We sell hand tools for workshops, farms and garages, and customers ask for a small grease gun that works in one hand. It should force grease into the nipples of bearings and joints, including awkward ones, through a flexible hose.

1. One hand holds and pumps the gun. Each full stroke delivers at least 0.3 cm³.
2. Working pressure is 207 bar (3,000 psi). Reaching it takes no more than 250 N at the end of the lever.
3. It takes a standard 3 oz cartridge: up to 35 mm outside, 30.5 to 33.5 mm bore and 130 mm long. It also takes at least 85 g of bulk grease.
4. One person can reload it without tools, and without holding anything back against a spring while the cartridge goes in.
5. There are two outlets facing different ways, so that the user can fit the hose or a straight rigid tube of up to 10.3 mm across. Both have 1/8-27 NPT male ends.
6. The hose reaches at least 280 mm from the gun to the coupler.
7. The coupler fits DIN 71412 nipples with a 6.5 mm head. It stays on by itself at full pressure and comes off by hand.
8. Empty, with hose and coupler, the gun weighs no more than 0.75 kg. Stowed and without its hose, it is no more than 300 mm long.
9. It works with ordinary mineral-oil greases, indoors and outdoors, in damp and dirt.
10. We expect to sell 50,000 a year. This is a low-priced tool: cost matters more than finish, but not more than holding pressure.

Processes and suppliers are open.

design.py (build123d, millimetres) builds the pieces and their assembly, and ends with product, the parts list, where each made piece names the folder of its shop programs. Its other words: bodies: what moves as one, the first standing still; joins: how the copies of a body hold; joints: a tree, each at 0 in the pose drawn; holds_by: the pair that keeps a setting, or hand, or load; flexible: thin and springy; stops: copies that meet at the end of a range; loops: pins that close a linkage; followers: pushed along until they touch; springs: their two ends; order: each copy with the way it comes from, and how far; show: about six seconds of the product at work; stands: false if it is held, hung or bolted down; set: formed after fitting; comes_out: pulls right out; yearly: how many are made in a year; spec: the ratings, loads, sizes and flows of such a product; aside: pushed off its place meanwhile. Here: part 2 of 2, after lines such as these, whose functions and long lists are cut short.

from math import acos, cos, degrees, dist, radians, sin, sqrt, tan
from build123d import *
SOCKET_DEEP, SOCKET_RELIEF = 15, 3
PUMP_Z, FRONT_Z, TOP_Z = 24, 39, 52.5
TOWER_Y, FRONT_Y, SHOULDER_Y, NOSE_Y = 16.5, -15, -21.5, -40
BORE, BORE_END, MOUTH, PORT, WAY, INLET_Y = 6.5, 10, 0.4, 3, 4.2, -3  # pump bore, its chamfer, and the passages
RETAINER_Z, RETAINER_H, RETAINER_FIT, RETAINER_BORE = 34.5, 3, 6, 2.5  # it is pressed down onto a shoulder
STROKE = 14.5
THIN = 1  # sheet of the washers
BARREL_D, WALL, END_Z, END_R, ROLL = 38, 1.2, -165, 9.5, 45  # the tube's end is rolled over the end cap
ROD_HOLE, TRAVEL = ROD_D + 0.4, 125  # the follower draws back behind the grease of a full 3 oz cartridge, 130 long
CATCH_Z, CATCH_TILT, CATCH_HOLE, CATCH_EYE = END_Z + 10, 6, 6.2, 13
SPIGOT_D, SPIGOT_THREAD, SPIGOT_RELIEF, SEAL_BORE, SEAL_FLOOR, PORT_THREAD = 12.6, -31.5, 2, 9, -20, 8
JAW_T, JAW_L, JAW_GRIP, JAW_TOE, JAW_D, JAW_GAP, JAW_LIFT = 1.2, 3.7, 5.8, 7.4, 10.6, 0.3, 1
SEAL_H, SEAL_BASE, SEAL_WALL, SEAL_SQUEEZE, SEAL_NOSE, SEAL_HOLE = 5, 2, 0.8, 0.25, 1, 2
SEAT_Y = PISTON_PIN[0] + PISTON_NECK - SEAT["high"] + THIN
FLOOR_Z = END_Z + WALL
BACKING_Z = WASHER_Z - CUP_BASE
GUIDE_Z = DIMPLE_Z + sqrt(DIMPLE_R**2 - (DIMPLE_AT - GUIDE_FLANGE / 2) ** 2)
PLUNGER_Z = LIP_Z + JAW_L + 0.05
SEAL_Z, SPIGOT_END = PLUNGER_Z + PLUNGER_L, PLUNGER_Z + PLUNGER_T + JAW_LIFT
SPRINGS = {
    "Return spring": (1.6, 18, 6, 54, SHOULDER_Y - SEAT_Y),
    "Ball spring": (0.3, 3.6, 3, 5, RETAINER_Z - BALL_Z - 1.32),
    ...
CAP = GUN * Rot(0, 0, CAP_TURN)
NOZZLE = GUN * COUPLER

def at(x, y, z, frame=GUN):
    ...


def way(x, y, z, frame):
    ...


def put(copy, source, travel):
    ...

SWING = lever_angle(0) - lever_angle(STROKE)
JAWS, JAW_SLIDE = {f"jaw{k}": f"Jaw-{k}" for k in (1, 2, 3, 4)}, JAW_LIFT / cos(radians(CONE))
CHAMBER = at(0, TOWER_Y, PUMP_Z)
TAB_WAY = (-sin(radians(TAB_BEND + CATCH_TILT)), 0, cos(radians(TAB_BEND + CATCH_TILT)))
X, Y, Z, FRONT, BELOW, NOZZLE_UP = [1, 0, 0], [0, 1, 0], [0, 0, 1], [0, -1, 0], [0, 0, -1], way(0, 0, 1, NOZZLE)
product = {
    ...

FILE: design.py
    "stops": [
        {"joint": "lever", "at": 0, "between": ["Lever-1", "Link-1"]},
        {"joint": "lever", "at": SWING, "between": ["Piston-1", "Head-1"]},
        {"joint": "check", "at": 0, "between": ["Check ball-1", "Head-1"]},
        {"joint": "catch", "at": 0, "between": ["Catch plate-1", "Follower rod-1"]},
        {"joint": "catch", "at": CATCH_TILT, "between": ["Catch plate-1", "End cap-1"]},
        {"joint": "rod", "at": 0, "between": ["T-handle-1", "End cap-1"]},
        {"joint": "rod", "at": TRAVEL, "between": ["Follower backing-1", "Spring guide-1"]},
        {"joint": "follower", "at": 0, "between": ["Follower washer-1", "Follower rod-1"]},
        {"joint": "follower", "at": TRAVEL, "between": ["Follower backing-1", "Spring guide-1"]},
        {"joint": "seal", "at": JAW_LIFT, "between": ["Seal plunger-1", "Coupler body-1"]},
    ],
    "springs": [
        {"copy": "Return spring-1", "from": ["piston", at(0, SEAT_Y, PUMP_Z)], "to": ["frame", at(0, SHOULDER_Y, PUMP_Z)]},
        {"copy": "Ball spring-1", "from": ["ball", at(0, TOWER_Y, RETAINER_Z - SPRINGS["Ball spring"][4])], "to": ["frame", at(0, TOWER_Y, RETAINER_Z)]},
        {"copy": "Follower spring-1", "from": ["barrel", at(0, 0, GUIDE_Z + WALL)], "to": ["follower", at(0, 0, BACKING_Z - THIN)]},
        {"copy": "Catch spring-1", "from": ["barrel", at(0, 0, FLOOR_Z)], "to": ["catch", at(0, 0, FLOOR_Z + SPRINGS["Catch spring"][4])]},
        {"copy": "Coupler spring-1", "from": ["seal", at(0, 0, SEAL_Z + SEAL_BASE, NOZZLE)], "to": ["frame", at(0, 0, SEAL_FLOOR, NOZZLE)]},
    ],
    "order": [
        {"put": ["Head-1"]},
        *[put(copy, Z, 30) for copy in ("Check ball-1", "Ball spring-1", "Retainer-1")],
        put("Outlet plug-1", FRONT, 20),
        put("Bleed screw-1", X, 25),
        put("O-ring-1", FRONT, 10),
        put("Gasket-1", BELOW, 20),
        {"group": "piston", "steps": [{"put": ["Piston-1"]}, *[put(copy, Y, 70) for copy in ("Spring seat-1", "Return spring-1")]]},
        put("@piston", FRONT, 50),
        put("Link-1", Z, 20),
        put("Lever-1", FRONT, 40),
        {"put": ["Lug rivet-1", "Lever rivet-1", "Lever rivet-2"], "from": [-1, 0, 0], "travel": 20},
        {"group": "follower", "steps": [{"put": ["Follower cup-1"]}, put("Follower washer-1", Z, 15), put("Follower rod-1", Z, 200), put("Follower backing-1", BELOW, 190)]},
        {"group": "barrel", "steps": [
            {"put": ["End cap-1"]},
            put("Catch spring-1", Z, 20),
            {"put": ["Catch plate-1"], "path": [way(1.3, 0, 0, CAP), [0, 0, 4.1], way(*[12 * v for v in TAB_WAY], CAP), [0, 0, 20]],
             "aside": {"Catch spring-1": way(-4, 0, 0, CAP)}},
            put("Barrel-1", Z, 30),
            *[put(copy, Z, 200) for copy in ("Spring guide-1", "Follower spring-1", "@follower")],
            put("T-handle-1", BELOW, 20)]},
        put("@barrel", BELOW, 25),
        {"group": "coupler", "steps": [
            {"put": ["Coupler sleeve-1"]},
            *[put(copy, NOZZLE_UP, 35) for copy in ("Jaw-1", "Jaw-2", "Jaw-3", "Jaw-4", "Seal plunger-1", "Coupler seal-1", "Coupler spring-1", "Coupler body-1")]]},
        {"group": "hose", "steps": [
            {"put": ["Hose-1"]},
            *[put(copy, BELOW, 30) for copy in ("Ferrule-1", "Hose nipple-1")],
            *[put(copy, way(0, 0, -1, NOZZLE), 30) for copy in ("Ferrule-2", "Hose nipple-2")]]},
        put("@hose", Z, 20),
        put("@coupler", way(0, 0, -1, NOZZLE), 15),
    ],
    "show": [
        {"move": {"rod": TRAVEL}, "seconds": 1.2},
        {"move": {"catch": CATCH_TILT}, "seconds": 0.3},
        {"move": {"rod": 0, "follower": 0.8 * TRAVEL}, "seconds": 0.9},
        {"move": {"catch": 0}, "seconds": 0.2},
        *[{"move": dict.fromkeys(JAWS, lift), "seconds": 0.2} for lift in (JAW_SLIDE, 0)],
        *[step for k in (1, 2, 3) for step in (
            {"move": {"lever": SWING, "check": 1}, "seconds": 0.6},
            {"move": {"lever": 0, "check": 0, "follower": 0.8 * TRAVEL - 0.4 * k}, "seconds": 0.5})],
    ],
    "spec": {
        "work": [{"drive": "lever", "by": "hand", "out": "piston", "travel": STROKE, "newtons": 687}],
        # In the head only pump bore, valve, outlets and bleed bear 207 bar; its socket bears the feed, up to 0.9 bar when full and 0.17 when empty
        "loads": [{"in": "Head-1", "bar": 207}, {"in": "Coupler body-1", "bar": 207}, {"in": "Hose nipple-1", "bar": 207}, {"joint": "lever", "newtons": 200}],
        "flows": [
            {"of": "grease", "bar": 0.9, "in": at(0, INLET_Y, SOCKET_DEEP + 1), "out": CHAMBER, "open": {"lever": 0}, "shut": {"lever": SWING}, "bore": 2},
            {"of": "grease", "bar": 207, "in": CHAMBER, "out": at(0, 0, PLUNGER_Z - SEAL_NOSE, NOZZLE), "open": {"check": 1}, "shut": {"check": 0}, "bore": 2}],
        "mates": [["Head-1", "1/8 NPT"], ["Coupler body-1", "1/8 NPT"]],  # NPSI ports for NPT studs
    },
}
